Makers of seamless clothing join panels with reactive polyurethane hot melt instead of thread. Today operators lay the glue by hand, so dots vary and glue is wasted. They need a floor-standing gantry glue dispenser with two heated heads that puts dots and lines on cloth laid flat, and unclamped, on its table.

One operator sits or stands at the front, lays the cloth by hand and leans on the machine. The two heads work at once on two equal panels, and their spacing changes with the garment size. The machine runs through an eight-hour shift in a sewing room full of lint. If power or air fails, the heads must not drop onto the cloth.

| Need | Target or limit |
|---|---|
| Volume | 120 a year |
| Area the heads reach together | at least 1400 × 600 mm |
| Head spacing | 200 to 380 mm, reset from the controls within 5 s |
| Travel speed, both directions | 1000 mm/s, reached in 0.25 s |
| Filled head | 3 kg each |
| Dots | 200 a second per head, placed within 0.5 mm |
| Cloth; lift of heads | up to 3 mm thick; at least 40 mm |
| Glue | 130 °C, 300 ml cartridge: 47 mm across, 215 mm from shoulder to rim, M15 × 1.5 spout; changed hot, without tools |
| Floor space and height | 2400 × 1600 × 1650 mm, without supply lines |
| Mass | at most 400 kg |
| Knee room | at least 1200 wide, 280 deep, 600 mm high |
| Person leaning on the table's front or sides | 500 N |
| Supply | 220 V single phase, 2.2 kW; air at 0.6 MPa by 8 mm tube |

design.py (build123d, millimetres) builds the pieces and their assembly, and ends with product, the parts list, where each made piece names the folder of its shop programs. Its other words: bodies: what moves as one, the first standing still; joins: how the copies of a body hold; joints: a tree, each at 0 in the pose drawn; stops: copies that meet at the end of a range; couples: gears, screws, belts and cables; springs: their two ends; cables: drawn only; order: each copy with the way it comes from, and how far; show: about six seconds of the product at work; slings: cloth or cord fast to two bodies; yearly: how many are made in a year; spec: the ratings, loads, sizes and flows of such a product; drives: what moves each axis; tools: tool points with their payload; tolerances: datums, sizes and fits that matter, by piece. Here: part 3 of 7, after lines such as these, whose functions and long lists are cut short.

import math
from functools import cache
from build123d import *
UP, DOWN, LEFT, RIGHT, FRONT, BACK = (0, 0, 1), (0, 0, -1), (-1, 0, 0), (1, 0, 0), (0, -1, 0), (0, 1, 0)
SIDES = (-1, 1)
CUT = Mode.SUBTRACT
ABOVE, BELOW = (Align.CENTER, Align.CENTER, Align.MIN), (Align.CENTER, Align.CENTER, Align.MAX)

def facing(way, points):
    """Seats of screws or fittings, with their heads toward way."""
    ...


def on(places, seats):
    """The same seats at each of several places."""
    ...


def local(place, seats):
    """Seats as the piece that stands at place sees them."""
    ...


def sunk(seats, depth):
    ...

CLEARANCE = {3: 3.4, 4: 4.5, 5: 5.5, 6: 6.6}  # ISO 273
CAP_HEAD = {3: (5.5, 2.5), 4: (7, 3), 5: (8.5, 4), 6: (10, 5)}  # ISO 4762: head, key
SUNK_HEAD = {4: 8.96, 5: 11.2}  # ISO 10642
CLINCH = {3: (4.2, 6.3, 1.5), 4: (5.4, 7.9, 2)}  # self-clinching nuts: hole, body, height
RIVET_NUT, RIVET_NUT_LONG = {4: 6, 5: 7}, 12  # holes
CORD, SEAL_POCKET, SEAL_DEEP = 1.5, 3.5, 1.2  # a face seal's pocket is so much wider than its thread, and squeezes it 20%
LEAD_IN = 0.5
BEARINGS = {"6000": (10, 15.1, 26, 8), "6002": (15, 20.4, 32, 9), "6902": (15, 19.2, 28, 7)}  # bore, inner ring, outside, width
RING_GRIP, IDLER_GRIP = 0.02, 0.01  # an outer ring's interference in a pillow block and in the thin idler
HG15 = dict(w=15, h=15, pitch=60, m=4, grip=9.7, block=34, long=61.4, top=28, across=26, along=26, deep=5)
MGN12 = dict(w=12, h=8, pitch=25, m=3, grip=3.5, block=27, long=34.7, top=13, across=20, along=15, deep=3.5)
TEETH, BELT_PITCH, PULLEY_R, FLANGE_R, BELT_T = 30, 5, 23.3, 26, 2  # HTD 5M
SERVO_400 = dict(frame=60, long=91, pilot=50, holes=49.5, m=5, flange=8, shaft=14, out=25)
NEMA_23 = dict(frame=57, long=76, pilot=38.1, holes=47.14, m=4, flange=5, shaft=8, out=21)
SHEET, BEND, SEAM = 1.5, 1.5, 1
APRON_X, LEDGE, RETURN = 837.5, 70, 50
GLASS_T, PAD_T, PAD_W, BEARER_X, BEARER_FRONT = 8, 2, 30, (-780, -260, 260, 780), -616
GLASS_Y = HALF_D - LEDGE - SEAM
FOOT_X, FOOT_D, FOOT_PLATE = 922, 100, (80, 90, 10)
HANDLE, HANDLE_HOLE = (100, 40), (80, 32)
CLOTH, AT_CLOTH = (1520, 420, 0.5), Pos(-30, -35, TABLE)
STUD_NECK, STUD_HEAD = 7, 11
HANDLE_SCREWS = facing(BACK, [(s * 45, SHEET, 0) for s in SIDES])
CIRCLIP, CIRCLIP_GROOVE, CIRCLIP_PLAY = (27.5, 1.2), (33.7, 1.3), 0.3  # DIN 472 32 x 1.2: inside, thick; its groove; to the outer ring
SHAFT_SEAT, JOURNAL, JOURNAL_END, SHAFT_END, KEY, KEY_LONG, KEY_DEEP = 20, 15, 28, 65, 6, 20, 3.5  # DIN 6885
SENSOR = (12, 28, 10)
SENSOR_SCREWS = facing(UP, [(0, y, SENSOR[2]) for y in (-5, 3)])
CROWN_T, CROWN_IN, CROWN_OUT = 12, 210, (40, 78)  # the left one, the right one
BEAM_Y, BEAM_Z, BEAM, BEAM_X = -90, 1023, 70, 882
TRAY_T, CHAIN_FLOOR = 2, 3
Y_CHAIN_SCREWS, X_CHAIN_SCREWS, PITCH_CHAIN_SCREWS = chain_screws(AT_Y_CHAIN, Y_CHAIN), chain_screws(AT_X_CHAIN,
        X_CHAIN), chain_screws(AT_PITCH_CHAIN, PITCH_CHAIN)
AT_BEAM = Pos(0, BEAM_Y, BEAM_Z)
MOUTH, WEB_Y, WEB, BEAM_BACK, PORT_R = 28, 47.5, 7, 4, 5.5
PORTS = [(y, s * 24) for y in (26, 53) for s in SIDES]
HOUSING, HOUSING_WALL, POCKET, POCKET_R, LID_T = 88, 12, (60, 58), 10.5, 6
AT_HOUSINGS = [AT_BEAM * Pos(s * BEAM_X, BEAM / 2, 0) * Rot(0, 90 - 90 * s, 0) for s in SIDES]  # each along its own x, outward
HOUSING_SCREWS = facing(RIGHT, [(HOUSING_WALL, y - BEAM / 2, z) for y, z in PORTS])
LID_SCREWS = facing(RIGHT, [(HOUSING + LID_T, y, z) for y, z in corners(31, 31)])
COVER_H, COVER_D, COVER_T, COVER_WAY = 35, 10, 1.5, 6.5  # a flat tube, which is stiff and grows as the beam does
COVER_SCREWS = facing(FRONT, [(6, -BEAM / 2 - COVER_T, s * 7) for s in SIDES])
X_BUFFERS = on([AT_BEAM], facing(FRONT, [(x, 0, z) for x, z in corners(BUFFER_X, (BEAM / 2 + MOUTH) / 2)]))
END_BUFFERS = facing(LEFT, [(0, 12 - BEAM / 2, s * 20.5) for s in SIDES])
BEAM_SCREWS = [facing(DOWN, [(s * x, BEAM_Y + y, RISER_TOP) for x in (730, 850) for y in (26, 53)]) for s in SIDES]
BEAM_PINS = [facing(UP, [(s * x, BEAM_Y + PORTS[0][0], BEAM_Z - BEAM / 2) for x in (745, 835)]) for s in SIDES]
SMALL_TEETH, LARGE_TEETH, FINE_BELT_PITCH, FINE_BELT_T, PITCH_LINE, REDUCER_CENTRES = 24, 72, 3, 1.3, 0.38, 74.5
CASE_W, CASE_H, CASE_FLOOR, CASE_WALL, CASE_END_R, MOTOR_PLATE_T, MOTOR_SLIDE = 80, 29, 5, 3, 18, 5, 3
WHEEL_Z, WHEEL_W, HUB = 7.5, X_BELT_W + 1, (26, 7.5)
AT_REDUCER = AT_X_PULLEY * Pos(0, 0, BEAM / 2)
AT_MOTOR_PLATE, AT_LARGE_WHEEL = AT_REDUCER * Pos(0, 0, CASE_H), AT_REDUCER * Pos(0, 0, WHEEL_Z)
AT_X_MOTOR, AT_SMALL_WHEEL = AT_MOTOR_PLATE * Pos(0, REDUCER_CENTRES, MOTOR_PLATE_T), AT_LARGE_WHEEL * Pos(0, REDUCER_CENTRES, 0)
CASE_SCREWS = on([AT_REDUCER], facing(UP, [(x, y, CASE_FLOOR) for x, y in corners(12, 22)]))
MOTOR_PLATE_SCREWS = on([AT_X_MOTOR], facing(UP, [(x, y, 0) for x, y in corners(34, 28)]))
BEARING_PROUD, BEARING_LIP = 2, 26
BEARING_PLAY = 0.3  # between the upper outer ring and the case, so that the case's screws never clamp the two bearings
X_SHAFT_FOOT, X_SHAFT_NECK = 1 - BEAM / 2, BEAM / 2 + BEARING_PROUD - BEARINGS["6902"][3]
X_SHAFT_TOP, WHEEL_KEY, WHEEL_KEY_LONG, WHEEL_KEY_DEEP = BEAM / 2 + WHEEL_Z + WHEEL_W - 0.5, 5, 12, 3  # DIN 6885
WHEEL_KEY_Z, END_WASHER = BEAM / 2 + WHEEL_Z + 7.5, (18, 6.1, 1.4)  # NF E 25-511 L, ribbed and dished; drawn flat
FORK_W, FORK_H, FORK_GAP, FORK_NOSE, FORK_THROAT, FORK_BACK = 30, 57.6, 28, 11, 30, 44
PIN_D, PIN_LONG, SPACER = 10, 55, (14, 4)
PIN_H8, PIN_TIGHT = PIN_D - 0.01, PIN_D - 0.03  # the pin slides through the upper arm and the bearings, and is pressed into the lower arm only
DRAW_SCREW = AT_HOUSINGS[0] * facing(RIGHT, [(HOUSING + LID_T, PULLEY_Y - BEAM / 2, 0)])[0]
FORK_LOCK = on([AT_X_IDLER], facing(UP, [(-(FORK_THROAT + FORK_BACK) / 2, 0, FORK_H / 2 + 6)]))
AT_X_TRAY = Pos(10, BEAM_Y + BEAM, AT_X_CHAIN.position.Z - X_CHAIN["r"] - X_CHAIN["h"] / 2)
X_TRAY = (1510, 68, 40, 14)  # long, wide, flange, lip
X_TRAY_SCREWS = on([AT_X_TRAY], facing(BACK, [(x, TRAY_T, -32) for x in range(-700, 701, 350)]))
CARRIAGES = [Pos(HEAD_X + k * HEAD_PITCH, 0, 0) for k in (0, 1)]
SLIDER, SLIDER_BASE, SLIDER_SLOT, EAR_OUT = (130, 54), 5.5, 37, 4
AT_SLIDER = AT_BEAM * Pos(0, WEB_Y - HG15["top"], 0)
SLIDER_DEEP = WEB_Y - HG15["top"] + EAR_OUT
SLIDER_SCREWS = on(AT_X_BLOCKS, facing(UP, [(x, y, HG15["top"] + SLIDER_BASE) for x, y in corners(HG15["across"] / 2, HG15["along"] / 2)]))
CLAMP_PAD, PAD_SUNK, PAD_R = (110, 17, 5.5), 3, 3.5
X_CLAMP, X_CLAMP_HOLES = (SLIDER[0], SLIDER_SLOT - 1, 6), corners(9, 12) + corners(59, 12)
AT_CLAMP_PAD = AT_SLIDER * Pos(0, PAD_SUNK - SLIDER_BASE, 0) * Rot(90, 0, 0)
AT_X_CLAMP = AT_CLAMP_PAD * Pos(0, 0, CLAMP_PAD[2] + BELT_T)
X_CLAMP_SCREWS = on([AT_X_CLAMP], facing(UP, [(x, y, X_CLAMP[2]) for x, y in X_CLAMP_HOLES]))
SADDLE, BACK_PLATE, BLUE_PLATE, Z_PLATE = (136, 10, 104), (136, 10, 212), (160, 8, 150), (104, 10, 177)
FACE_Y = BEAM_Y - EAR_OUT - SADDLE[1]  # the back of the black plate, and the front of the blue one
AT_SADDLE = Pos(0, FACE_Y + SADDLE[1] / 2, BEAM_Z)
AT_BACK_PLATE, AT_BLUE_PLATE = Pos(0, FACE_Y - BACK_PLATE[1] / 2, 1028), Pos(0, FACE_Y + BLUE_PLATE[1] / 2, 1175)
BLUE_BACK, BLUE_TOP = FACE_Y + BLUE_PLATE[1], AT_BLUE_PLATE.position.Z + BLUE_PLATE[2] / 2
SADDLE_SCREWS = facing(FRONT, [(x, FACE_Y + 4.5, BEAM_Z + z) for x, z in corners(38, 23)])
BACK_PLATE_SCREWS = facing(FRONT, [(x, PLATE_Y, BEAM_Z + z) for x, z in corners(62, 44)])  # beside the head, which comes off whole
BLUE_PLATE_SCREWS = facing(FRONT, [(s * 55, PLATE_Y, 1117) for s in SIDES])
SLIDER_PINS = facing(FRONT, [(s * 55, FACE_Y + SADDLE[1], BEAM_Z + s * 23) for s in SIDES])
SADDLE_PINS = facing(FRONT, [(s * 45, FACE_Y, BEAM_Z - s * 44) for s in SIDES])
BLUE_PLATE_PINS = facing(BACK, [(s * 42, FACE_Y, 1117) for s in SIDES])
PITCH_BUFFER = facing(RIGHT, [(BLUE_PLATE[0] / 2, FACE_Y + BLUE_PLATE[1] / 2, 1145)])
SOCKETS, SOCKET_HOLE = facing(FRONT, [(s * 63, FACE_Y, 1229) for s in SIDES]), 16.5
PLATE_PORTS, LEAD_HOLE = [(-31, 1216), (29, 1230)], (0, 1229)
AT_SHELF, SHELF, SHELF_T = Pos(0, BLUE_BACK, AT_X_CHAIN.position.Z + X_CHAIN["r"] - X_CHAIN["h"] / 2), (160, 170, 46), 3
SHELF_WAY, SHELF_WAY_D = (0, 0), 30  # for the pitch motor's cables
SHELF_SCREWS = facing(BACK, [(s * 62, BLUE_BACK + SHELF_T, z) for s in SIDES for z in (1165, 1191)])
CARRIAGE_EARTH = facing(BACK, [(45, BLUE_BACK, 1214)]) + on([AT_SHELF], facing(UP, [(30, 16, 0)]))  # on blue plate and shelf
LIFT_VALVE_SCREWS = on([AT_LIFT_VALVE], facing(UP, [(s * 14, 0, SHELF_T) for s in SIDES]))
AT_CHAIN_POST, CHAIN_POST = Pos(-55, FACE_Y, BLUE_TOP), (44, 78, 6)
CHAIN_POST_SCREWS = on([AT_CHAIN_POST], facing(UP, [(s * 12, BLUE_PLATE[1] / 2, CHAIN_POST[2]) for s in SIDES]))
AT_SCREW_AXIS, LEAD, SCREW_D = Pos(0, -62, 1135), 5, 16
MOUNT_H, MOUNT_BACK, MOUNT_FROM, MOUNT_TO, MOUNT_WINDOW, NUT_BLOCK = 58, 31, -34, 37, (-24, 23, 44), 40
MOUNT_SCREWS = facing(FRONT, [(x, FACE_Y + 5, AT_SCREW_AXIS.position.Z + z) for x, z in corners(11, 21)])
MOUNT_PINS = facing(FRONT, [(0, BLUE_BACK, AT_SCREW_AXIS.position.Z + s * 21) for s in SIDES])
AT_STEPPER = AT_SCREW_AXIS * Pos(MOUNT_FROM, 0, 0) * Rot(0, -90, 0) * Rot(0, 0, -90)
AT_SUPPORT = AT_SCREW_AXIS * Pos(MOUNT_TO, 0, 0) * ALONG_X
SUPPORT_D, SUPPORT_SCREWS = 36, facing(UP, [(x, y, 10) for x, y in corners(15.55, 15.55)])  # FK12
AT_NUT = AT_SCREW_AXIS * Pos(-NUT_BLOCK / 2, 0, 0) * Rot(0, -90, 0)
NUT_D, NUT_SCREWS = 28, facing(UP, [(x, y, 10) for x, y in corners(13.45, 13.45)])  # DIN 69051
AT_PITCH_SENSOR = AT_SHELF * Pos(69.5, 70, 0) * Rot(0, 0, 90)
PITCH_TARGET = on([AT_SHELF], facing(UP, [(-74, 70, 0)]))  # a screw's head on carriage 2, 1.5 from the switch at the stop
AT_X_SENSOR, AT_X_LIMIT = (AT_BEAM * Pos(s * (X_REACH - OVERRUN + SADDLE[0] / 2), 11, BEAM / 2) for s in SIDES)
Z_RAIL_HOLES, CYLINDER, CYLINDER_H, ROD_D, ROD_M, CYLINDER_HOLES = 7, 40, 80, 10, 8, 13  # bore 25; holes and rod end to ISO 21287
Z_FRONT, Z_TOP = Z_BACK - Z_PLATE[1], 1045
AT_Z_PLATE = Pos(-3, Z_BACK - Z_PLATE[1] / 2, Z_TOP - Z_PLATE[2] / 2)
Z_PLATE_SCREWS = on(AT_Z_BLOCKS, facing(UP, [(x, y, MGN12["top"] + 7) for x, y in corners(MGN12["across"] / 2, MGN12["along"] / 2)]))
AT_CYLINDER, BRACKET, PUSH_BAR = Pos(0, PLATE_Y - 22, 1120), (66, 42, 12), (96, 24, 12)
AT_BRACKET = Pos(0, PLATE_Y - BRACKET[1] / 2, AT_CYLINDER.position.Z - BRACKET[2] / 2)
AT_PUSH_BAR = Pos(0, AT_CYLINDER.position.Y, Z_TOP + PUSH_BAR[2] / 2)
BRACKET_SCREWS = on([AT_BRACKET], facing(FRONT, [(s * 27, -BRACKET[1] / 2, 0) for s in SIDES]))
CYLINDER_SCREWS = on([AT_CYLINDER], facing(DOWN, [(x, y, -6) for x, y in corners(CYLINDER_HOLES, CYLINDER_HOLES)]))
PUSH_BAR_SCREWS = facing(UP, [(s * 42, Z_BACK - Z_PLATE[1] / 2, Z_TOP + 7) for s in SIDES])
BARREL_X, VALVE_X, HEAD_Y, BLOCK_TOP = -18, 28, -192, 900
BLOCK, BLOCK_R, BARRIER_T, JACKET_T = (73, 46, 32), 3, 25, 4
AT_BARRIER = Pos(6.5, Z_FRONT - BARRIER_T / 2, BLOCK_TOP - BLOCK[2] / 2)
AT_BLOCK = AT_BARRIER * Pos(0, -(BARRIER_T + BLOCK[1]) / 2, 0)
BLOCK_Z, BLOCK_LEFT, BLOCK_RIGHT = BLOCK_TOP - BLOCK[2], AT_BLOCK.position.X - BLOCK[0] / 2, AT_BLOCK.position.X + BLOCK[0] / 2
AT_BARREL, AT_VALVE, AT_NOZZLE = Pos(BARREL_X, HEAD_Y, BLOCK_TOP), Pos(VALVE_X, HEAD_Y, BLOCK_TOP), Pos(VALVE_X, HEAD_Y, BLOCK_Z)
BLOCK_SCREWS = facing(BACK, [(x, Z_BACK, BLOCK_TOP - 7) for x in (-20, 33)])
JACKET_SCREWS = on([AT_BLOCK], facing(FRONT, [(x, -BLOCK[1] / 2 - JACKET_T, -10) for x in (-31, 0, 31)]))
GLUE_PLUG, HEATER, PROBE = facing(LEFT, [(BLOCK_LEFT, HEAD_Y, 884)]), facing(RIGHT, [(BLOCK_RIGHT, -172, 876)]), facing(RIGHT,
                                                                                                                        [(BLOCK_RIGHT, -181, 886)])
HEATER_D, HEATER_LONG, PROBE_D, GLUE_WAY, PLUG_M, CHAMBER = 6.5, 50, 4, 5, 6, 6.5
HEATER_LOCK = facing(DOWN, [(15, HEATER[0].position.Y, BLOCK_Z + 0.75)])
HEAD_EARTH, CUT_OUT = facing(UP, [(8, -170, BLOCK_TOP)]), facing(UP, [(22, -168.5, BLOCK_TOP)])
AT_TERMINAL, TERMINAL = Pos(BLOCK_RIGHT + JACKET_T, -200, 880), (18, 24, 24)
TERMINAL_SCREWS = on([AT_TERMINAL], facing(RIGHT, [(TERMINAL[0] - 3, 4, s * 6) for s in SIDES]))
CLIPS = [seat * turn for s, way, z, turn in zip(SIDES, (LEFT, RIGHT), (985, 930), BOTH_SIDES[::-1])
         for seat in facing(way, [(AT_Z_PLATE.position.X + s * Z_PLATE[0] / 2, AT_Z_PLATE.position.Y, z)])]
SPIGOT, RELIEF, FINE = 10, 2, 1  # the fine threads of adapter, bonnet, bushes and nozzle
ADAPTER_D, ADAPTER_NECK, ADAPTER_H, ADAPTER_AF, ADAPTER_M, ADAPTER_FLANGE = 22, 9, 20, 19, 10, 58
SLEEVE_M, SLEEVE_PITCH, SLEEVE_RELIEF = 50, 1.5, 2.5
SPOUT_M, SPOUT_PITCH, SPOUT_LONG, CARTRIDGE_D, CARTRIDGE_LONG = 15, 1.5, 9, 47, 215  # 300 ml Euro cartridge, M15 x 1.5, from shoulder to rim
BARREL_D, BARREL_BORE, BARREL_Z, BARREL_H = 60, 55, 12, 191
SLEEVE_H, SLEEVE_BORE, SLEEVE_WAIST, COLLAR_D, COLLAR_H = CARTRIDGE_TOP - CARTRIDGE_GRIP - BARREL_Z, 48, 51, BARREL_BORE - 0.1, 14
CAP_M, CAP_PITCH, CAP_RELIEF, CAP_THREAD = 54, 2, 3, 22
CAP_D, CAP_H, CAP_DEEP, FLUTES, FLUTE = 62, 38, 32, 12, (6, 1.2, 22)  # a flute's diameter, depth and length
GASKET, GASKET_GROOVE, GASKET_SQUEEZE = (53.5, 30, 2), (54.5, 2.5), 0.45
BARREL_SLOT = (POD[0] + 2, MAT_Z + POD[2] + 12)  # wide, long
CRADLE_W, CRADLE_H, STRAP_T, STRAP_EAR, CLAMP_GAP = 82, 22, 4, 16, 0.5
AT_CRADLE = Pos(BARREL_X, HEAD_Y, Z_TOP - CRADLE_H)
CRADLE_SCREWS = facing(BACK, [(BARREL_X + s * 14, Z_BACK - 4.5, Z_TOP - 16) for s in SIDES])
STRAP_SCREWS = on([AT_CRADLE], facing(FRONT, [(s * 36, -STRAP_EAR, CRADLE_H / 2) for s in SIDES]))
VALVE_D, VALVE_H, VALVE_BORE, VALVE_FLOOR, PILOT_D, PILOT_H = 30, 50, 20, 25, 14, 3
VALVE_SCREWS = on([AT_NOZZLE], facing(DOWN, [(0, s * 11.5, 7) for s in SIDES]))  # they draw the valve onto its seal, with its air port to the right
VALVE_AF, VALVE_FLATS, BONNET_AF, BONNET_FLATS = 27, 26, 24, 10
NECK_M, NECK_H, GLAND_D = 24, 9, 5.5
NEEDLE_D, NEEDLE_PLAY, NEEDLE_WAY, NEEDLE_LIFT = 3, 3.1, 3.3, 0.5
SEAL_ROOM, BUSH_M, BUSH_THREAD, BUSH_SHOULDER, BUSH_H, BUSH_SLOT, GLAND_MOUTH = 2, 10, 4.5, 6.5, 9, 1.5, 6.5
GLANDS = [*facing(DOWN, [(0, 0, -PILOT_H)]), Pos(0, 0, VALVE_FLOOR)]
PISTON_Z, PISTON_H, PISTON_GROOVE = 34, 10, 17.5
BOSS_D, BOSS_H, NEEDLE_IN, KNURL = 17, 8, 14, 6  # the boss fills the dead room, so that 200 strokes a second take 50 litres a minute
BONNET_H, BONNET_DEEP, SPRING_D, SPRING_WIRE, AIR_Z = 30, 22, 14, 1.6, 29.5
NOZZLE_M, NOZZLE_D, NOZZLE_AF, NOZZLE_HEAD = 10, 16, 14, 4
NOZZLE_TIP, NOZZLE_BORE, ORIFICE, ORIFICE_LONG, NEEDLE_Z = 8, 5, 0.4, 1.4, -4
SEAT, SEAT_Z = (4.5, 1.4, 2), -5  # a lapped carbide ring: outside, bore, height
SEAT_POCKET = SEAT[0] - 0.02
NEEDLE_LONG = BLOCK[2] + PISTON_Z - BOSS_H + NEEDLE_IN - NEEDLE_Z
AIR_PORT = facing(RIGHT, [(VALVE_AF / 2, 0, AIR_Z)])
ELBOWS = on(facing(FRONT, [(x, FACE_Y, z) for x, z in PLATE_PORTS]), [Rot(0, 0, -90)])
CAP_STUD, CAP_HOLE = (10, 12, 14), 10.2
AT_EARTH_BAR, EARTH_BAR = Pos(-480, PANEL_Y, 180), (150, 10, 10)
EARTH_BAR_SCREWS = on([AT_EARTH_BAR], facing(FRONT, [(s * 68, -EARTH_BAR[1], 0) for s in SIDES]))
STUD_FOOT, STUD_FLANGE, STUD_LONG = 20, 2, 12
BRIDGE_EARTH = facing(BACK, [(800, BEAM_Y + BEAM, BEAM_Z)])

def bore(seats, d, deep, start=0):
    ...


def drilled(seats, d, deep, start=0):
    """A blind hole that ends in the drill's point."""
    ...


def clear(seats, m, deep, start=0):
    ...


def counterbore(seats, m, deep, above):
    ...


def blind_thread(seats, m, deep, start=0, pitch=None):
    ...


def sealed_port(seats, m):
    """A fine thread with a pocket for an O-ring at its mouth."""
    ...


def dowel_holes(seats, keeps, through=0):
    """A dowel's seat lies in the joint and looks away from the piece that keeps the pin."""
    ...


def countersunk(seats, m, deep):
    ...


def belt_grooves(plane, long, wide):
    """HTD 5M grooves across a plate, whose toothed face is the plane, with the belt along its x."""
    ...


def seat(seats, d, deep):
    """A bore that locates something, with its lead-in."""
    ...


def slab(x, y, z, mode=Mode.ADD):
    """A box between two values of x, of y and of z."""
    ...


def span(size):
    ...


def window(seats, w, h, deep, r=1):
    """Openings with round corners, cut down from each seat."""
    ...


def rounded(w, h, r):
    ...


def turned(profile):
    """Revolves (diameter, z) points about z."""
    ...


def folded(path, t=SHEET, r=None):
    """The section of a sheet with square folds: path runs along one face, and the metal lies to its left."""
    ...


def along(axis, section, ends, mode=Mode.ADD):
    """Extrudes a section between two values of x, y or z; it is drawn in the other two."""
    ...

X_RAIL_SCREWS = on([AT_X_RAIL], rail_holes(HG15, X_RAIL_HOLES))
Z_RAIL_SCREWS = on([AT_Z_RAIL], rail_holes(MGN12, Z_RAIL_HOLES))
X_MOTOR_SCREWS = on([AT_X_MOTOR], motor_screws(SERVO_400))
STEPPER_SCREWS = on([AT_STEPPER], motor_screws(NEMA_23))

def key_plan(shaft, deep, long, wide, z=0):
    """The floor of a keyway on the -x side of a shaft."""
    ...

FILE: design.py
# ================================================================ beam
def beam_section():
    # Open to the front for rail and sliders; the belt returns through the closed room behind the web
    with BuildSketch() as s:
        with Locations((BEAM / 2, 0)):
            RectangleRounded(BEAM, BEAM, 1.5)
        with Locations((0, 0)):
            Rectangle(2 * WEB_Y, 2 * MOUTH, mode=CUT)
        with Locations(((WEB_Y + WEB + BEAM - BEAM_BACK) / 2, 0)):
            Rectangle(BEAM - BEAM_BACK - WEB_Y - WEB, 2 * MOUTH, mode=CUT)
        for y, z in PORTS:
            with Locations((y, z + math.copysign(2, z))):
                RectangleRounded(2 * PORT_R, 2 * PORT_R + 4, 3)
    return s.sketch


def make_beam():
    with BuildPart() as p:
        along("x", beam_section(), (-BEAM_X, BEAM_X))
        bore(local(AT_BEAM, X_RAIL_SCREWS), 4, WEB, HG15["grip"])
        blind_thread(local(AT_BEAM, on(AT_HOUSINGS, HOUSING_SCREWS)), 5, 15, HOUSING_WALL)
        blind_thread(local(AT_BEAM, BEAM_SCREWS[0] + BEAM_SCREWS[1]), 5, 10, CROWN_T)
        blind_thread(local(AT_BEAM, X_BUFFERS), 3, 6)
        dowel_holes(local(AT_BEAM, BEAM_PINS[0] + BEAM_PINS[1]), False)
        bore(local(AT_BEAM, X_TRAY_SCREWS), 4, BEAM_BACK, TRAY_T)
        bore(local(AT_BEAM, BRIDGE_EARTH), 4, BEAM_BACK)
        bore(local(AT_BEAM, on([AT_X_SENSOR, AT_X_LIMIT], SENSOR_SCREWS)), 3, BEAM / 2 - MOUTH, SENSOR[2])
    return p.part


def make_beam_cover():
    seats, long = local(AT_BEAM, on(AT_HOUSINGS, COVER_SCREWS)), 2 * (BEAM_X + HOUSING_WALL)
    with BuildPart() as p:
        slab(span(long), (-COVER_D, 0), span(COVER_H))
        slab(span(long), (COVER_T - COVER_D, -COVER_T), span(COVER_H - 2 * COVER_T), CUT)
        clear(seats, 3, COVER_T)
        bore(seats, COVER_WAY, COVER_T, COVER_T - COVER_D)
    return p.part


def housing(driven):
    with BuildPart() as p:
        along("x", rounded(BEAM, BEAM, 1.5), (0, HOUSING))
        along("x", rounded(*POCKET, POCKET_R), (HOUSING_WALL, HOUSING), CUT)
        along("x", rounded(POCKET[0] - 2, 30, 5.5), (0, HOUSING_WALL), CUT)  # for the belt
        clear(HOUSING_SCREWS, 5, HOUSING_WALL)
        blind_thread(LID_SCREWS, 3, 8, LID_T)
        bore(COVER_SCREWS, 3, 6, COVER_T)
        bore(END_BUFFERS, 5, HOUSING_WALL)
        if driven:
            top, wall, outside = local(AT_HOUSINGS[1], [AT_REDUCER]), (BEAM - POCKET[1]) / 2, BEARINGS["6902"][2] - RING_GRIP
            seat(top, outside, BEAM / 2 - X_SHAFT_FOOT)  # both bearing seats in one stroke
            bore(top, BEARING_LIP, BEAM)
            bore(local(AT_HOUSINGS[1], CASE_SCREWS), 5, 2 * wall, CASE_FLOOR)
        else:
            bore(local(AT_HOUSINGS[0], FORK_LOCK), 5, 7, -1)
    return p.part


def make_idler_housing():
    return housing(False)


def make_drive_housing():
    return housing(True)


@cache
def make_housing_lid():
    with BuildPart() as p:
        along("x", rounded(BEAM, BEAM, 1.5), (0, LID_T))
        clear(local(Pos(HOUSING, 0, 0), LID_SCREWS), 3, LID_T)
        clear(local(AT_HOUSINGS[0] * Pos(HOUSING, 0, 0), [DRAW_SCREW]), 6, LID_T)
    return p.part


X_SHAFT_SHOULDER, X_SHAFT_TAP = X_SHAFT_FOOT + BEARINGS["6902"][3], 12
X_SHAFT_PROFILE = [(JOURNAL - 1, X_SHAFT_FOOT), (JOURNAL, X_SHAFT_FOOT + LEAD_IN), (JOURNAL, X_SHAFT_SHOULDER), (SHAFT_SEAT - 1, X_SHAFT_SHOULDER),
                   (SHAFT_SEAT, X_SHAFT_SHOULDER + LEAD_IN), (SHAFT_SEAT, X_SHAFT_NECK - LEAD_IN), (SHAFT_SEAT - 1, X_SHAFT_NECK),
                   (JOURNAL, X_SHAFT_NECK), (JOURNAL, X_SHAFT_TOP - LEAD_IN), (JOURNAL - 1, X_SHAFT_TOP)]


def make_x_pulley_shaft():
    with BuildPart() as p:
        turned(solid(X_SHAFT_PROFILE))
        extrude(key_plan(SHAFT_SEAT, KEY_DEEP, KEY_LONG, KEY), -KEY, mode=CUT)
        extrude(key_plan(JOURNAL, WHEEL_KEY_DEEP, WHEEL_KEY_LONG, WHEEL_KEY, WHEEL_KEY_Z), -WHEEL_KEY, mode=CUT)
        blind_thread([Pos(0, 0, X_SHAFT_TOP)], 6, X_SHAFT_TAP)
    return p.part


WHEEL_SPACER = (BEARINGS["6902"][1] - 0.2, JOURNAL + 0.25, WHEEL_Z - BEARING_PROUD)


def make_reducer_spacer():
    # Between the upper bearing's inner ring and the large pulley
    return ring(*WHEEL_SPACER)


def belt_line(large, small, centres=REDUCER_CENTRES):
    """What a band round two circles encloses; the small one lies along y."""
    lean = (large - small) / centres
    across = math.sqrt(1 - lean ** 2)
    with BuildSketch() as s:
        Polygon(*[(side * r * across, y + r * lean) for side, r, y in ((1, large, 0), (1, small, centres), (-1, small, centres), (-1, large, 0))],
                align=None)
        Circle(large)
        with Locations((0, centres)):
            Circle(small)
    return s.sketch


def case_plan():
    with BuildSketch() as s:
        Rectangle(CASE_W, REDUCER_CENTRES + CASE_W / 2, align=(Align.CENTER, Align.MIN))
        fillet(s.vertices().group_by(Axis.Y)[-1], 5)
        Circle(CASE_W / 2)
    return s.sketch


def make_reducer_case():
    with BuildPart() as p:
        extrude(case_plan(), CASE_H)
        along("z", belt_line(CASE_W / 2 - CASE_WALL, CASE_END_R), (CASE_FLOOR, CASE_H), CUT)
        seat([UPWARD], BEARINGS["6902"][2] + RING_GRIP, BEARING_PROUD + BEARING_PLAY)
        bore([UPWARD], BEARING_LIP, CASE_FLOOR)
        countersunk(local(AT_REDUCER, CASE_SCREWS), 5, CASE_FLOOR)
        blind_thread(local(AT_REDUCER, MOTOR_PLATE_SCREWS), 4, 12, MOTOR_PLATE_T)
    return p.part


def make_motor_plate():
    """The case's lid; it slides in its slots to tighten the belt."""
    with BuildPart() as p:
        extrude(case_plan(), MOTOR_PLATE_T)
        bore(local(AT_MOTOR_PLATE, [AT_X_MOTOR]), SERVO_400["pilot"] + 0.2, MOTOR_PLATE_T)
        bore(local(AT_MOTOR_PLATE, X_MOTOR_SCREWS), 5, MOTOR_PLATE_T, SERVO_400["flange"])
        window(local(AT_MOTOR_PLATE, MOTOR_PLATE_SCREWS), CLEARANCE[4], CLEARANCE[4] + MOTOR_SLIDE, MOTOR_PLATE_T, 2.2)
    return p.part


def make_idler_fork():
    # Slides in the left housing; one screw draws it, and the belt, tight
    with BuildPart() as p:
        slab((-FORK_BACK, FORK_NOSE), span(FORK_W), span(FORK_H))
        along("y", rounded(2 * FORK_THROAT, FORK_GAP, 5.5), span(FORK_W), CUT)
        bore([Pos(0, 0, FORK_H / 2)], PIN_D, FORK_H / 2)
        bore([Pos(0, 0, 0)], PIN_TIGHT, FORK_H / 2)
        bore(facing(LEFT, [(-FORK_BACK, 0, 0)]), 6, FORK_BACK - FORK_THROAT)
    return p.part


@cache
def ring(d, hole, h):
    with BuildPart() as p:
        Cylinder(d / 2, h, align=ABOVE)
        Cylinder(hole / 2, h, align=ABOVE, mode=CUT)
    return p.part


def make_idler_spacer():
    return ring(SPACER[0], PIN_D + 0.2, SPACER[1])


def make_x_chain_tray():
    long, w, flange, lip = X_TRAY
    with BuildPart() as p:
        along("x", folded([(w, lip), (w, 0), (0, 0), (0, -flange)], TRAY_T), span(long))
        clear(local(AT_X_TRAY, X_TRAY_SCREWS), 4, TRAY_T)
        bore(local(AT_X_TRAY, X_CHAIN_SCREWS[:2]), CLINCH[4][0], TRAY_T, CHAIN_FLOOR)
    return p.part


# ================================================================ carriages
@cache
def make_slider():
    # Its two ears pass the beam's cover; the belt runs between them
    with BuildPart() as p:
        slab(span(SLIDER[0]), (-SLIDER_DEEP, 0), span(SLIDER[1]))
        slab(span(SLIDER[0]), (-SLIDER_DEEP, -SLIDER_BASE), span(SLIDER_SLOT), CUT)
        clear(local(AT_SLIDER, SLIDER_SCREWS), 4, SLIDER_BASE)
        window(local(AT_SLIDER, sunk([AT_CLAMP_PAD], -PAD_SUNK)), CLAMP_PAD[0] + 0.1, CLAMP_PAD[1] + 0.1, PAD_SUNK, PAD_R)
        bore(local(AT_SLIDER, X_CLAMP_SCREWS), 4, SLIDER_BASE, X_CLAMP[2] + BELT_T + CLAMP_PAD[2] - PAD_SUNK)
        blind_thread(local(AT_SLIDER, SADDLE_SCREWS), 4, 12, SADDLE[1] - 4.5)
        dowel_holes(local(AT_SLIDER, SLIDER_PINS), True)
    return p.part


def make_x_belt_pad():
    long, wide, t = CLAMP_PAD
    with BuildPart() as p:
        extrude(rounded(long, wide, PAD_R), t)
        belt_grooves(Plane.XY.offset(t), long, wide)
    return p.part


def make_x_belt_clamp():
    long, wide, t = X_CLAMP
    with BuildPart() as p:
        extrude(rounded(long, wide, 2), t)
        countersunk(local(AT_X_CLAMP, X_CLAMP_SCREWS), 4, t)
    return p.part


@cache
def make_saddle():
    # The beam's cover passes through its groove
    w, t, _ = SADDLE
    with BuildPart() as p:
        Box(*SADDLE)
        slab(span(w), (t / 2 - (COVER_D + 2 - EAR_OUT), t / 2), span(SLIDER_SLOT), CUT)
        counterbore(local(AT_SADDLE, SADDLE_SCREWS), 4, t, t)
        bore(local(AT_SADDLE, BACK_PLATE_SCREWS), 5, t, BACK_PLATE[1])
        dowel_holes(local(AT_SADDLE, SLIDER_PINS), False)
        dowel_holes(local(AT_SADDLE, SADDLE_PINS), True)
    return p.part


@cache
def make_back_plate():
    w, t, h = BACK_PLATE
    with BuildPart() as p:
        along("y", rounded(w, h, 3), span(t))
        clear(local(AT_BACK_PLATE, BACK_PLATE_SCREWS + BLUE_PLATE_SCREWS), 5, t)
        bore(local(AT_BACK_PLATE, Z_RAIL_SCREWS), 3, t, MGN12["grip"])
        bore(local(AT_BACK_PLATE, BRACKET_SCREWS), 4, t, BRACKET[1])
        dowel_holes(local(AT_BACK_PLATE, SADDLE_PINS), False)
        dowel_holes(local(AT_BACK_PLATE, BLUE_PLATE_PINS), True)
    return p.part


@cache
def make_blue_plate():
    w, t, h = BLUE_PLATE
    with BuildPart() as p:
        along("y", rounded(w, h, 3), span(t))
        bore(local(AT_BLUE_PLATE, SOCKETS + facing(FRONT, [(LEAD_HOLE[0], FACE_Y, LEAD_HOLE[1])])), SOCKET_HOLE, t)
        bore(local(AT_BLUE_PLATE, ELBOWS), 5, t)
        bore(local(AT_BLUE_PLATE, BLUE_PLATE_SCREWS), 5, t, BACK_PLATE[1])
        bore(local(AT_BLUE_PLATE, SHELF_SCREWS), 4, t, SHELF_T)
        counterbore(local(AT_BLUE_PLATE, MOUNT_SCREWS), 4, t, t)
        blind_thread(local(AT_BLUE_PLATE, CHAIN_POST_SCREWS), 4, 8, CHAIN_POST[2])
        blind_thread(local(AT_BLUE_PLATE, PITCH_BUFFER), 3, 6)
        bore(local(AT_BLUE_PLATE, CARRIAGE_EARTH[:1]), 4, t)
        dowel_holes(local(AT_BLUE_PLATE, BLUE_PLATE_PINS + MOUNT_PINS), False, t)
    return p.part

@cache
def make_chain_shelf():
    # Behind each blue plate: carries a chain's end and the lift valve
    w, deep, flange = SHELF
    with BuildPart() as p:
        along("x", folded([(deep, 0), (0, 0), (0, -flange)], SHELF_T), span(w))
        along("y", Pos(0, -flange) * rounded(100, 20, 3), (0, SHELF_T), CUT)
        clear(local(AT_SHELF, SHELF_SCREWS), 4, SHELF_T)
        clear(local(AT_SHELF, LIFT_VALVE_SCREWS), 3, SHELF_T)
        clear(local(AT_SHELF, PITCH_TARGET), 6, SHELF_T)
        bore([Pos(SHELF_WAY[0], SHELF_WAY[1] - BLUE_BACK, 0)], SHELF_WAY_D, SHELF_T)
        bore(local(CARRIAGES[0] * AT_SHELF, X_CHAIN_SCREWS[2:]) + local(CARRIAGES[1] * AT_SHELF, PITCH_CHAIN_SCREWS[:2]), CLINCH[4][0],
             SHELF_T, CHAIN_FLOOR)
        bore(local(AT_SHELF, on([AT_PITCH_SENSOR], SENSOR_SCREWS)), 3, SHELF_T, SENSOR[2])
        bore(local(AT_SHELF, CARRIAGE_EARTH[1:]), 4, SHELF_T)
    return p.part


def make_chain_anchor():
    w, deep, t = CHAIN_POST
    with BuildPart() as p:
        along("z", Pos(0, deep / 2) * rounded(w, deep, 3), (0, t))
        clear(local(AT_CHAIN_POST, CHAIN_POST_SCREWS), 4, t)
        bore(local(CARRIAGES[0] * AT_CHAIN_POST, PITCH_CHAIN_SCREWS[2:]), 4, t, CHAIN_FLOOR)
    return p.part


def make_screw_mount():
    # Holds the stepper on one side and the screw's fixed bearing on the other
    start, end, wide = MOUNT_WINDOW
    with BuildPart() as p:
        slab((MOUNT_FROM, MOUNT_TO), (BLUE_BACK - AT_SCREW_AXIS.position.Y, MOUNT_BACK), span(MOUNT_H))
        along("z", Pos((start + end) / 2, 0) * rounded(end - start, wide, 8.5), span(MOUNT_H), CUT)
        seat(local(AT_SCREW_AXIS, [AT_STEPPER]), NEMA_23["pilot"], 20)
        seat(local(AT_SCREW_AXIS, [AT_SUPPORT]), SUPPORT_D, 20)
        blind_thread(local(AT_SCREW_AXIS, STEPPER_SCREWS), 4, 9, NEMA_23["flange"])
        blind_thread(local(AT_SCREW_AXIS, on([AT_SUPPORT], SUPPORT_SCREWS)), 4, 8, 10)
        bore(local(AT_SCREW_AXIS, MOUNT_SCREWS), 4, 14, BLUE_PLATE[1] - 5)
        dowel_holes(local(AT_SCREW_AXIS, MOUNT_PINS), True)
    return p.part


def make_nut_block():
    with BuildPart() as p:
        slab(span(NUT_BLOCK), (BLUE_BACK - AT_SCREW_AXIS.position.Y, 22), span(MOUNT_H))
        seat(local(AT_SCREW_AXIS, [AT_NUT]), NUT_D, 34)
        bore(local(AT_SCREW_AXIS, [AT_NUT]), SCREW_D + 4, NUT_BLOCK)
        blind_thread(local(AT_SCREW_AXIS, on([AT_NUT], NUT_SCREWS)), 5, 12, 10)
        blind_thread(local(AT_SCREW_AXIS, MOUNT_SCREWS), 4, 11, BLUE_PLATE[1] - 5)
        dowel_holes(local(AT_SCREW_AXIS, MOUNT_PINS), True)
    return p.part


@cache
def make_cylinder_bracket():
    with BuildPart() as p:
        Box(*BRACKET)
        bore(local(AT_BRACKET, [AT_CYLINDER]), ROD_D + 4, BRACKET[2])
        counterbore(local(AT_BRACKET, CYLINDER_SCREWS), 5, BRACKET[2], BRACKET[2])
        clear(local(AT_BRACKET, BRACKET_SCREWS), 4, BRACKET[1])
    return p.part


@cache
def make_push_bar():
    with BuildPart() as p:
        Box(*PUSH_BAR)
        bore([Pos(0, 0, PUSH_BAR[2] / 2)], ROD_M, PUSH_BAR[2])
        counterbore(local(AT_PUSH_BAR, PUSH_BAR_SCREWS), 4, PUSH_BAR[2], PUSH_BAR[2])
    return p.part


@cache
def make_head_plate():
    w, t, h = Z_PLATE
    with BuildPart() as p:
        along("y", rounded(w, h, 2), span(t))
        counterbore(local(AT_Z_PLATE, Z_PLATE_SCREWS), 3, t, t)
        counterbore(local(AT_Z_PLATE, CRADLE_SCREWS), 4, t, t)
        clear(local(AT_Z_PLATE, BLOCK_SCREWS), 4, t)
        blind_thread(local(AT_Z_PLATE, PUSH_BAR_SCREWS), 4, 10, 7)
        blind_thread(local(AT_Z_PLATE, CLIPS), 4, 8)
    return p.part


# ================================================================ heads
@cache
def make_barrel_cradle():
    with BuildPart() as p:
        slab(span(CRADLE_W), (CLAMP_GAP, Z_FRONT - HEAD_Y), (0, CRADLE_H))
        Cylinder(BARREL_D / 2, CRADLE_H, align=ABOVE, mode=CUT)
        blind_thread(local(AT_CRADLE, CRADLE_SCREWS), 4, 12, Z_PLATE[1] - 4.5)
        blind_thread(local(AT_CRADLE, STRAP_SCREWS), 4, 10, STRAP_EAR + CLAMP_GAP)
    return p.part


@cache
def make_barrel_strap():
    with BuildPart() as p:
        with BuildSketch() as s:
            Circle(BARREL_D / 2 + STRAP_T)
            Rectangle(CRADLE_W, 2 * STRAP_EAR)
            fillet([v for v in s.vertices() if abs(v.X) < CRADLE_W / 2 - 1], 3.5)
            Circle(BARREL_D / 2, mode=CUT)
            with Locations((0, CRADLE_W / 2 - CLAMP_GAP)):
                Rectangle(2 * CRADLE_W, CRADLE_W, mode=CUT)
        extrude(amount=CRADLE_H)
        clear(local(AT_CRADLE, STRAP_SCREWS), 4, STRAP_EAR)
    return p.part


@cache
def make_heat_barrier():
    with BuildPart() as p:
        Box(BLOCK[0], BARRIER_T, BLOCK[2])
        clear(local(AT_BARRIER, BLOCK_SCREWS), 4, BARRIER_T, Z_PLATE[1])
    return p.part


@cache
def make_valve_block():
    # Glue comes down from the adapter, crosses to the needle's chamber and leaves by the nozzle
    inlet, valve, outlet = local(AT_BLOCK, [AT_BARREL]), local(AT_BLOCK, [AT_VALVE]), local(AT_BLOCK, [AT_NOZZLE * Rot(180, 0, 0)])
    with BuildPart() as p:
        along("z", rounded(BLOCK[0], BLOCK[1], BLOCK_R), span(BLOCK[2]))
        sealed_port(inlet, ADAPTER_M)
        bore(valve, PILOT_D, PILOT_H + 0.5)
        bore(valve, PILOT_D + SEAL_POCKET, SEAL_DEEP)
        counterbore(local(AT_BLOCK, VALVE_SCREWS), 3, BLOCK[2], BLOCK[2])
        sealed_port(outlet, NOZZLE_M)
        bore(valve, CHAMBER, BLOCK[2])
        drilled(local(AT_BLOCK, GLUE_PLUG), GLUE_WAY, VALVE_X - BLOCK_LEFT)
        bore(local(AT_BLOCK, GLUE_PLUG), PLUG_M, PLUG_M)
        drilled(local(AT_BLOCK, HEATER), HEATER_D, HEATER_LONG)
        bore(local(AT_BLOCK, HEATER_LOCK), 4, 6, -0.75)
        blind_thread(local(AT_BLOCK, PROBE), PROBE_D, 8)
        blind_thread(local(AT_BLOCK, BLOCK_SCREWS), 4, 11, Z_PLATE[1] + BARRIER_T)
        blind_thread(local(AT_BLOCK, HEAD_EARTH), 3, 7)
        blind_thread(local(AT_BLOCK, CUT_OUT), 4, 7)
        blind_thread(local(AT_BLOCK, JACKET_SCREWS), 3, 7, JACKET_T)
        blind_thread(local(AT_BLOCK, TERMINAL_SCREWS), 3, 7, TERMINAL[0] - 3 + JACKET_T)
    return p.part


@cache
def make_valve_jacket():
    w, d, h = BLOCK
    with BuildPart() as p:
        slab(span(w + 2 * JACKET_T), (-d / 2 - JACKET_T, d / 2), (-h / 2, h / 2 - 2))
        Box(*BLOCK, mode=CUT)
        clear(local(AT_BLOCK, JACKET_SCREWS), 3, JACKET_T)
        clear(local(AT_BLOCK, TERMINAL_SCREWS), 3, JACKET_T, TERMINAL[0] - 3)
        bore(local(AT_BLOCK, HEATER + PROBE), 7.5, JACKET_T, -JACKET_T)
    return p.part


def stud(m, face, way, long=SPIGOT, relief=RELIEF, pitch=FINE):
    """A fine male thread that stands on the face at z, from its relief to its chamfered tip."""
    root = m - 0.4 - 1.2 * pitch
    return [(root, face), (root, face + way * relief), (m, face + way * relief), (m, face + way * (long - 0.7)), (m - 1.4, face + way * long)]


def flats(af, z, ways=(BACK, FRONT)):
    with Locations(*[Vector(way) * af + (0, 0, z[0]) for way in ways]):
        Box(af, af, z[1] - z[0], align=ABOVE, mode=CUT)


ADAPTER_PROFILE = [*stud(ADAPTER_M, 0, -1)[::-1], (ADAPTER_D, 0), (ADAPTER_D, ADAPTER_NECK), (ADAPTER_FLANGE, ADAPTER_NECK),
                   (ADAPTER_FLANGE, BARREL_Z), *stud(SLEEVE_M, BARREL_Z, 1, ADAPTER_H - BARREL_Z, SLEEVE_RELIEF, SLEEVE_PITCH)]
PILOT_FIT = PILOT_D - 0.04
VALVE_PROFILE = [(PILOT_FIT - 2 * LEAD_IN, -PILOT_H), (PILOT_FIT, LEAD_IN - PILOT_H), (PILOT_FIT, 0), (VALVE_D, 0), (VALVE_D, VALVE_H),
                 *stud(NECK_M, VALVE_H, 1, NECK_H)]
NOZZLE_PROFILE = [(2, -NOZZLE_TIP), (NOZZLE_M, -NOZZLE_HEAD), (NOZZLE_D, -NOZZLE_HEAD), (NOZZLE_D, 0), *stud(NOZZLE_M, 0, 1)]
NEEDLE_PROFILE = [(NEEDLE_D, NEEDLE_D / 2), (NEEDLE_D, NEEDLE_LONG - 0.3), (NEEDLE_D - 0.6, NEEDLE_LONG)]
PISTON_HOLE = NEEDLE_D - 0.05  # the needle's knurled end is pressed in, down to the floor of this hole
PISTON_D, SPRING_FITTED = VALVE_BORE - 0.1, VALVE_H + BONNET_DEEP - PISTON_Z - PISTON_H
PISTON_PROFILE = [(BOSS_D, -BOSS_H), (BOSS_D, 0), (PISTON_D - 1, 0), (PISTON_D, 0.5), (PISTON_D, 4), (PISTON_GROOVE, 4),
                  (PISTON_GROOVE, 4 + SEAL_ROOM), (PISTON_D, 4 + SEAL_ROOM), (PISTON_D, PISTON_H)]
CAP_ROOT = CAP_M - 0.4 - 1.2 * CAP_PITCH
SLEEVE_PROFILE = [(COLLAR_D, 0), (COLLAR_D, COLLAR_H), (SLEEVE_WAIST, COLLAR_H + 5), (SLEEVE_WAIST, BARREL_H - COLLAR_H - 5),
                  (COLLAR_D, BARREL_H - COLLAR_H), (COLLAR_D, BARREL_H), (CAP_ROOT, BARREL_H), (CAP_ROOT, BARREL_H + CAP_RELIEF),
                  (CAP_M, BARREL_H + CAP_RELIEF), (CAP_M, SLEEVE_H - 1), (CAP_M - 2, SLEEVE_H)]
CAP_PROFILE = [(CAP_D - 1, 0), (CAP_D, 0.5), (CAP_D, CAP_H - 2), (CAP_D - 4, CAP_H)]
FLUTE_R = CAP_D / 2 + FLUTE[0] / 2 - FLUTE[1]
BONNET_PROFILE = [(VALVE_D, 0), (VALVE_D, BONNET_H - 4), (VALVE_D - 8, BONNET_H)]
BUSH_NOSE, BUSH_ROOT = GLAND_D - 0.04, BUSH_M - 1.6
BUSH_PROFILE = [(BUSH_NOSE, -BUSH_H), (BUSH_NOSE, -BUSH_SHOULDER), (BUSH_ROOT, -BUSH_SHOULDER), (BUSH_ROOT, -BUSH_THREAD),
                (BUSH_M, 0.8 - BUSH_THREAD), (BUSH_M, 0)]
GLAND_DEEP = BUSH_H + SEAL_ROOM
UPWARD = Rot(180, 0, 0)


def solid(profile):
    return [(0, profile[0][1]), *profile, (0, profile[-1][1])]


@cache
def make_inlet_adapter():
    """The sleeve screws onto it, so that the air's 1000 N on cap and cartridge never leave these three; the barrel stands on its flange."""
    top = [Pos(0, 0, ADAPTER_H)]
    with BuildPart() as p:
        turned(solid(ADAPTER_PROFILE))
        bore(top, SPOUT_M + SEAL_POCKET, SEAL_DEEP)
        bore(top, SPOUT_M, SPOUT_LONG + 2.5)
        bore(top, SPOUT_M - SPOUT_PITCH, SPOUT_LONG + 5)
        bore(top, GLUE_WAY, ADAPTER_H + SPIGOT)
        flats(ADAPTER_AF, (0, ADAPTER_NECK - 0.5))
    return p.part


@cache
def make_barrel_sleeve():
    # The heater is wrapped round its waist; a dry film on its upper thread lets the cap turn freely when hot
    with BuildPart() as p:
        turned([(SLEEVE_BORE, 0), *SLEEVE_PROFILE, (SLEEVE_BORE, SLEEVE_H)])
        bore([UPWARD], SLEEVE_M, ADAPTER_H - BARREL_Z + 1)
        bore([UPWARD], SLEEVE_M - SLEEVE_PITCH, COLLAR_H)
    return p.part


@cache
def make_barrel():
    """The insulating jacket of the heated sleeve. It slides on from above, with its slot over the heater's pod."""
    wide, long = BARREL_SLOT
    with BuildPart() as p:
        Cylinder(BARREL_D / 2, BARREL_H, align=ABOVE)
        Cylinder(BARREL_BORE / 2, BARREL_H, align=ABOVE, mode=CUT)
        with BuildSketch(Plane.XZ):
            SlotOverall(2 * long, wide, rotation=90)
        extrude(amount=-BARREL_D, mode=CUT)
    return p.part


@cache
def make_barrel_cap():
    """Of laminate, so that a hand can hold it, and fluted; an undercut keeps the gasket in."""
    groove, wide = GASKET_GROOVE
    with BuildPart() as p:
        turned(solid(CAP_PROFILE))
        bore([UPWARD], CAP_M, CAP_THREAD)
        bore([UPWARD], CAP_M - CAP_PITCH, CAP_DEEP)
        bore([UPWARD], groove, wide, CAP_DEEP - wide)
        bore([UPWARD], CAP_HOLE, CAP_H)
        with Locations((0, 0, CAP_H)), PolarLocations(FLUTE_R, FLUTES):
            Cylinder(FLUTE[0] / 2, FLUTE[2], align=BELOW, mode=CUT)
    return p.part


def make_cap_gasket():
    # Seals the cartridge's rim
    return ring(*GASKET)


@cache
def make_valve_body():
    """Air cylinder above, stem seals below, and a weep hole between the seals. Two screws undo it from the block."""
    top = [Pos(0, 0, VALVE_H + NECK_H)]
    with BuildPart() as p:
        turned(solid(VALVE_PROFILE))
        seat(top, VALVE_BORE, VALVE_H + NECK_H - VALVE_FLOOR)
        bore(GLANDS, BUSH_M, BUSH_THREAD + 0.5)
        bore(GLANDS, BUSH_M - FINE, BUSH_SHOULDER)
        bore(GLANDS, GLAND_D, GLAND_DEEP)
        with Locations(*sunk(GLANDS, BUSH_SHOULDER)):  # the seals' lead-in, at 30 degrees
            Cone(GLAND_D / 2, GLAND_MOUTH / 2, (GLAND_MOUTH - GLAND_D) / 2 / math.tan(math.radians(30)), align=BELOW, mode=CUT)
        bore(top, NEEDLE_WAY, VALVE_H + NECK_H + PILOT_H)
        blind_thread(local(AT_VALVE, VALVE_SCREWS), 3, 6, BLOCK_TOP - VALVE_SCREWS[0].position.Z)
        flats(VALVE_AF, (VALVE_H - VALVE_FLATS, VALVE_H), [RIGHT])  # for the solenoid's sealing washer
        bore(AIR_PORT, 5, 6)
        bore(facing(FRONT, [(0, -VALVE_D / 2, (VALVE_FLOOR - PILOT_H) / 2)]), 2, VALVE_D / 2)
    return p.part


@cache
def make_valve_bonnet():
    with BuildPart() as p:
        turned(solid(BONNET_PROFILE))
        bore([UPWARD], NECK_M, NECK_H + 1)
        bore([UPWARD], NECK_M - FINE, NECK_H + 4)
        bore([UPWARD], SPRING_D + 1, BONNET_DEEP)
        bore([UPWARD], 6, BONNET_H)
        flats(BONNET_AF, (BONNET_H - BONNET_FLATS, BONNET_H))
        bore(facing(BACK, [(0, VALVE_D / 2, BONNET_DEEP - 4)]), 2, VALVE_D / 2)  # vent
    return p.part


@cache
def make_nozzle():
    with BuildPart() as p:
        turned(solid(NOZZLE_PROFILE))
        drilled([Pos(0, 0, SPIGOT)], NOZZLE_BORE, SPIGOT - SEAT_Z - SEAT[2])
        bore([Pos(0, 0, SPIGOT)], SEAT_POCKET, SPIGOT - SEAT_Z)
        drilled([Pos(0, 0, SPIGOT)], SEAT[1], SPIGOT + NOZZLE_TIP - ORIFICE_LONG)
        bore([Pos(0, 0, 0)], ORIFICE, NOZZLE_TIP)
        flats(NOZZLE_AF, (-NOZZLE_HEAD, 0))
    return p.part


@cache
def make_needle():
    with BuildPart() as p:
        turned(solid(NEEDLE_PROFILE))
        with Locations((0, 0, NEEDLE_D / 2)):
            Sphere(NEEDLE_D / 2)
    return p.part


@cache
def make_piston():
    with BuildPart() as p:
        turned(solid(PISTON_PROFILE))
        bore([UPWARD], PISTON_HOLE, NEEDLE_IN, -BOSS_H)
    return p.part


@cache
def make_guide_bush():
    # Slotted for a screwdriver
    with BuildPart() as p:
        turned(solid(BUSH_PROFILE))
        bore([Pos(0, 0, 0)], NEEDLE_PLAY, BUSH_H)
        Box(BUSH_M, BUSH_SLOT, BUSH_SLOT, align=BELOW, mode=CUT)
    return p.part


def make_valve_spring():
    return ring(SPRING_D, SPRING_D - 2 * SPRING_WIRE, SPRING_FITTED)


# ================================================================ bought parts
def disc(d, z0, z1, mode=Mode.ADD):
    with Locations((0, 0, (z0 + z1) / 2)):
        Cylinder(d / 2, abs(z1 - z0), mode=mode)


def hexagon(af):
    with BuildSketch() as s:
        RegularPolygon(af / 2, 6, major_radius=False)
    return s.sketch


@cache
def make_screw(size):
    standard, thread = size.split(" M")
    m, long = map(int, thread.split("x"))
    (cap, key), tip = CAP_HEAD[m], [(0, -long), (0.8 * m, -long), (m, 0.1 * m - long)]
    button, sunk_head = 10.5 if m == 6 else 1.9 * m, SUNK_HEAD.get(m, m)
    head, top, key = {"ISO4762": ([(m, 0), (cap, 0), (cap, 0.9 * m), (0.9 * cap, m)], m, key),
                      "ISO7380": ([(m, 0), (button, 0), (button, 0.08 * m), (0.9 * button, 0.22 * m), (0.7 * button, 0.42 * m),
                                   (0.43 * button, 0.55 * m)], 0.55 * m, 0.62 * m),
                      "ISO10642": ([(m, (m - sunk_head) / 2), (sunk_head, 0)], 0, 0.6 * m),
                      "ISO4026": ([(m, 0)], 0, m / 2)}[standard]
    with BuildPart() as p:
        turned([*tip, *head, (0, top)])
        along("z", hexagon(key), (top - 0.45 * m, top), CUT)
    return p.part


@cache
def make_bolt(m, long, af, head):
    with BuildPart() as p:
        extrude(hexagon(af), head)
        turned([(0, -long), (0.8 * m, -long), (m, 0.1 * m - long), (m, 0), (0, 0)])
    return p.part


@cache
def make_nut(m, af, h):
    with BuildPart() as p:
        extrude(hexagon(af), h)
        disc(m, 0, h, CUT)
    return p.part


@cache
def make_fixed_nut(size):
    # A self-clinching nut, or a rivet nut
    m = int(size[-1])
    with BuildPart() as p:
        if size.startswith("CLINCH"):
            hole, body, h = CLINCH[m]
            turned([(m, -0.9), (hole, -0.9), (hole, 0), (body, 0), (body, h), (m, h)])
        else:
            turned([(m, -RIVET_NUT_LONG), (RIVET_NUT[m], -RIVET_NUT_LONG), (RIVET_NUT[m], 0), (m, 0)])
    return p.part


@cache
def make_weld_stud():
    with BuildPart() as p:
        disc(STUD_FOOT, 0, STUD_FLANGE)
        disc(5, 0, STUD_LONG)
    return p.part


def make_earth_bar():
    with BuildPart() as p:
        slab(span(EARTH_BAR[0]), (-EARTH_BAR[1], 0), span(EARTH_BAR[2]))
        clear(local(AT_EARTH_BAR, EARTH_BAR_SCREWS), 4, EARTH_BAR[1])
    return p.part


@cache
def make_bushing(hole, t):
    # Lines a cable's way through a plate
    with BuildPart() as p:
        turned([(hole - 3, -t), (hole, -t), (hole, 0), (hole + 4, 0), (hole + 4, 1.5), (hole - 3, 1.5)])
    return p.part


@cache
def make_dowel(d, long):
    c = d / 10
    with BuildPart() as p:
        turned([(0, 0), (d - 2 * c, 0), (d, c), (d, long - c), (d - 2 * c, long), (0, long)])
    return p.part


@cache
def make_panel_stud():
    with BuildPart() as p:
        turned(solid([(5, -10), (5, 0), (STUD_NECK, 0), (STUD_NECK, 2), (STUD_HEAD, 2), (STUD_HEAD, 3.5), (STUD_HEAD - 2, 4.5)]))
        along("z", hexagon(3), (2, 4.5), CUT)
    return p.part


@cache
def make_o_ring(inside, cord):
    with BuildPart() as p:
        Torus((inside + cord) / 2, cord / 2)
    return p.part


def make_inner_ring(size):
    hole, race, _, wide = BEARINGS[size]
    return ring(race, hole, wide)


def make_outer_ring(size):
    _, race, outside, wide = BEARINGS[size]
    inside, out = race + 0.1, outside
    with BuildPart() as p:
        turned([(inside, 0.3), (out - 4, 0.3), (out - 4, 0), (out, 0), (out, wide), (out - 4, wide), (out - 4, wide - 0.3), (inside, wide - 0.3)])
    return p.part


@cache
def make_circlip():
    inside, t = CIRCLIP
    with BuildPart() as p:
        disc(CIRCLIP_GROOVE[0], -t, 0)
        disc(inside, -t, 0, CUT)
        slab((-inside, 0), span(8), (-t, 0), CUT)
    return p.part


@cache
def make_foot():
    with BuildPart() as p:
        turned([(0, 5), (FOOT_D, 5), (FOOT_D, 12), (FOOT_D - 8, 16), (34, 32), (16, 32), (16, 140), (0, 140)])
        along("z", hexagon(24), (32, 52))
    return p.part


@cache
def make_foot_pad():
    with BuildPart() as p:
        disc(FOOT_D - 2, 0, 5)
    return p.part


def make_glass_top():
    with BuildPart() as p:
        extrude(rounded(2 * APRON_X, 2 * GLASS_Y, 3), GLASS_T)
    return p.part


def make_cloth():
    with BuildPart() as p:
        Box(*CLOTH, align=ABOVE)
    return p.part


@cache
def make_handle():
    (w, h), (hole_w, hole_h) = HANDLE, HANDLE_HOLE
    with BuildPart() as p:
        along("y", rounded(w, h, 4), (-2, 0))
        for s in SIDES:
            along("y", Pos(s * (w / 2 - 5), 0) * rounded(10, h, 4), (-6, 0))
        along("y", rounded(hole_w - 0.4, hole_h - 0.4, 2), (0, 15))
        along("y", rounded(hole_w - 4, hole_h - 4, 2), (-2, 13), CUT)
        slab(span(hole_w - 3), (-2, 0), (6, hole_h / 2))
        bore(HANDLE_SCREWS, 3, 5.2, SHEET)
    return p.part


def panel_barrel(deep):
    """The M22 barrel and the contacts of whatever sits in a 22.3 hole."""
    disc(22, -14, 0)
    disc(19, -deep, -14)
    for s in SIDES:
        slab((s * 3, s * 7), span(1), (-deep - 6, -deep))


@cache
def make_button_body():
    with BuildPart() as p:
        turned([(0, 0), (29, 0), (29, 8), (26, 11), (21.2, 11), (21.2, 4), (0, 4)])
        panel_barrel(40)
    return p.part


@cache
def make_button_cap():
    with BuildPart() as p:
        turned([(0, 4), (21, 4), (21, 11), (18, 12), (0, 12.5)])
    return p.part


def make_mushroom():
    with BuildPart() as p:
        turned([(0, 4), (21, 4), (21, 18), (40, 20), (40, 27), (34, 31), (18, 32), (18, 31), (0, 31)])
    return p.part


def make_selector_knob():
    with BuildPart() as p:
        disc(21, 4, 12)
        along("z", Rot(0, 0, -45) * rounded(6, 21, 2), (12, 23))
    return p.part
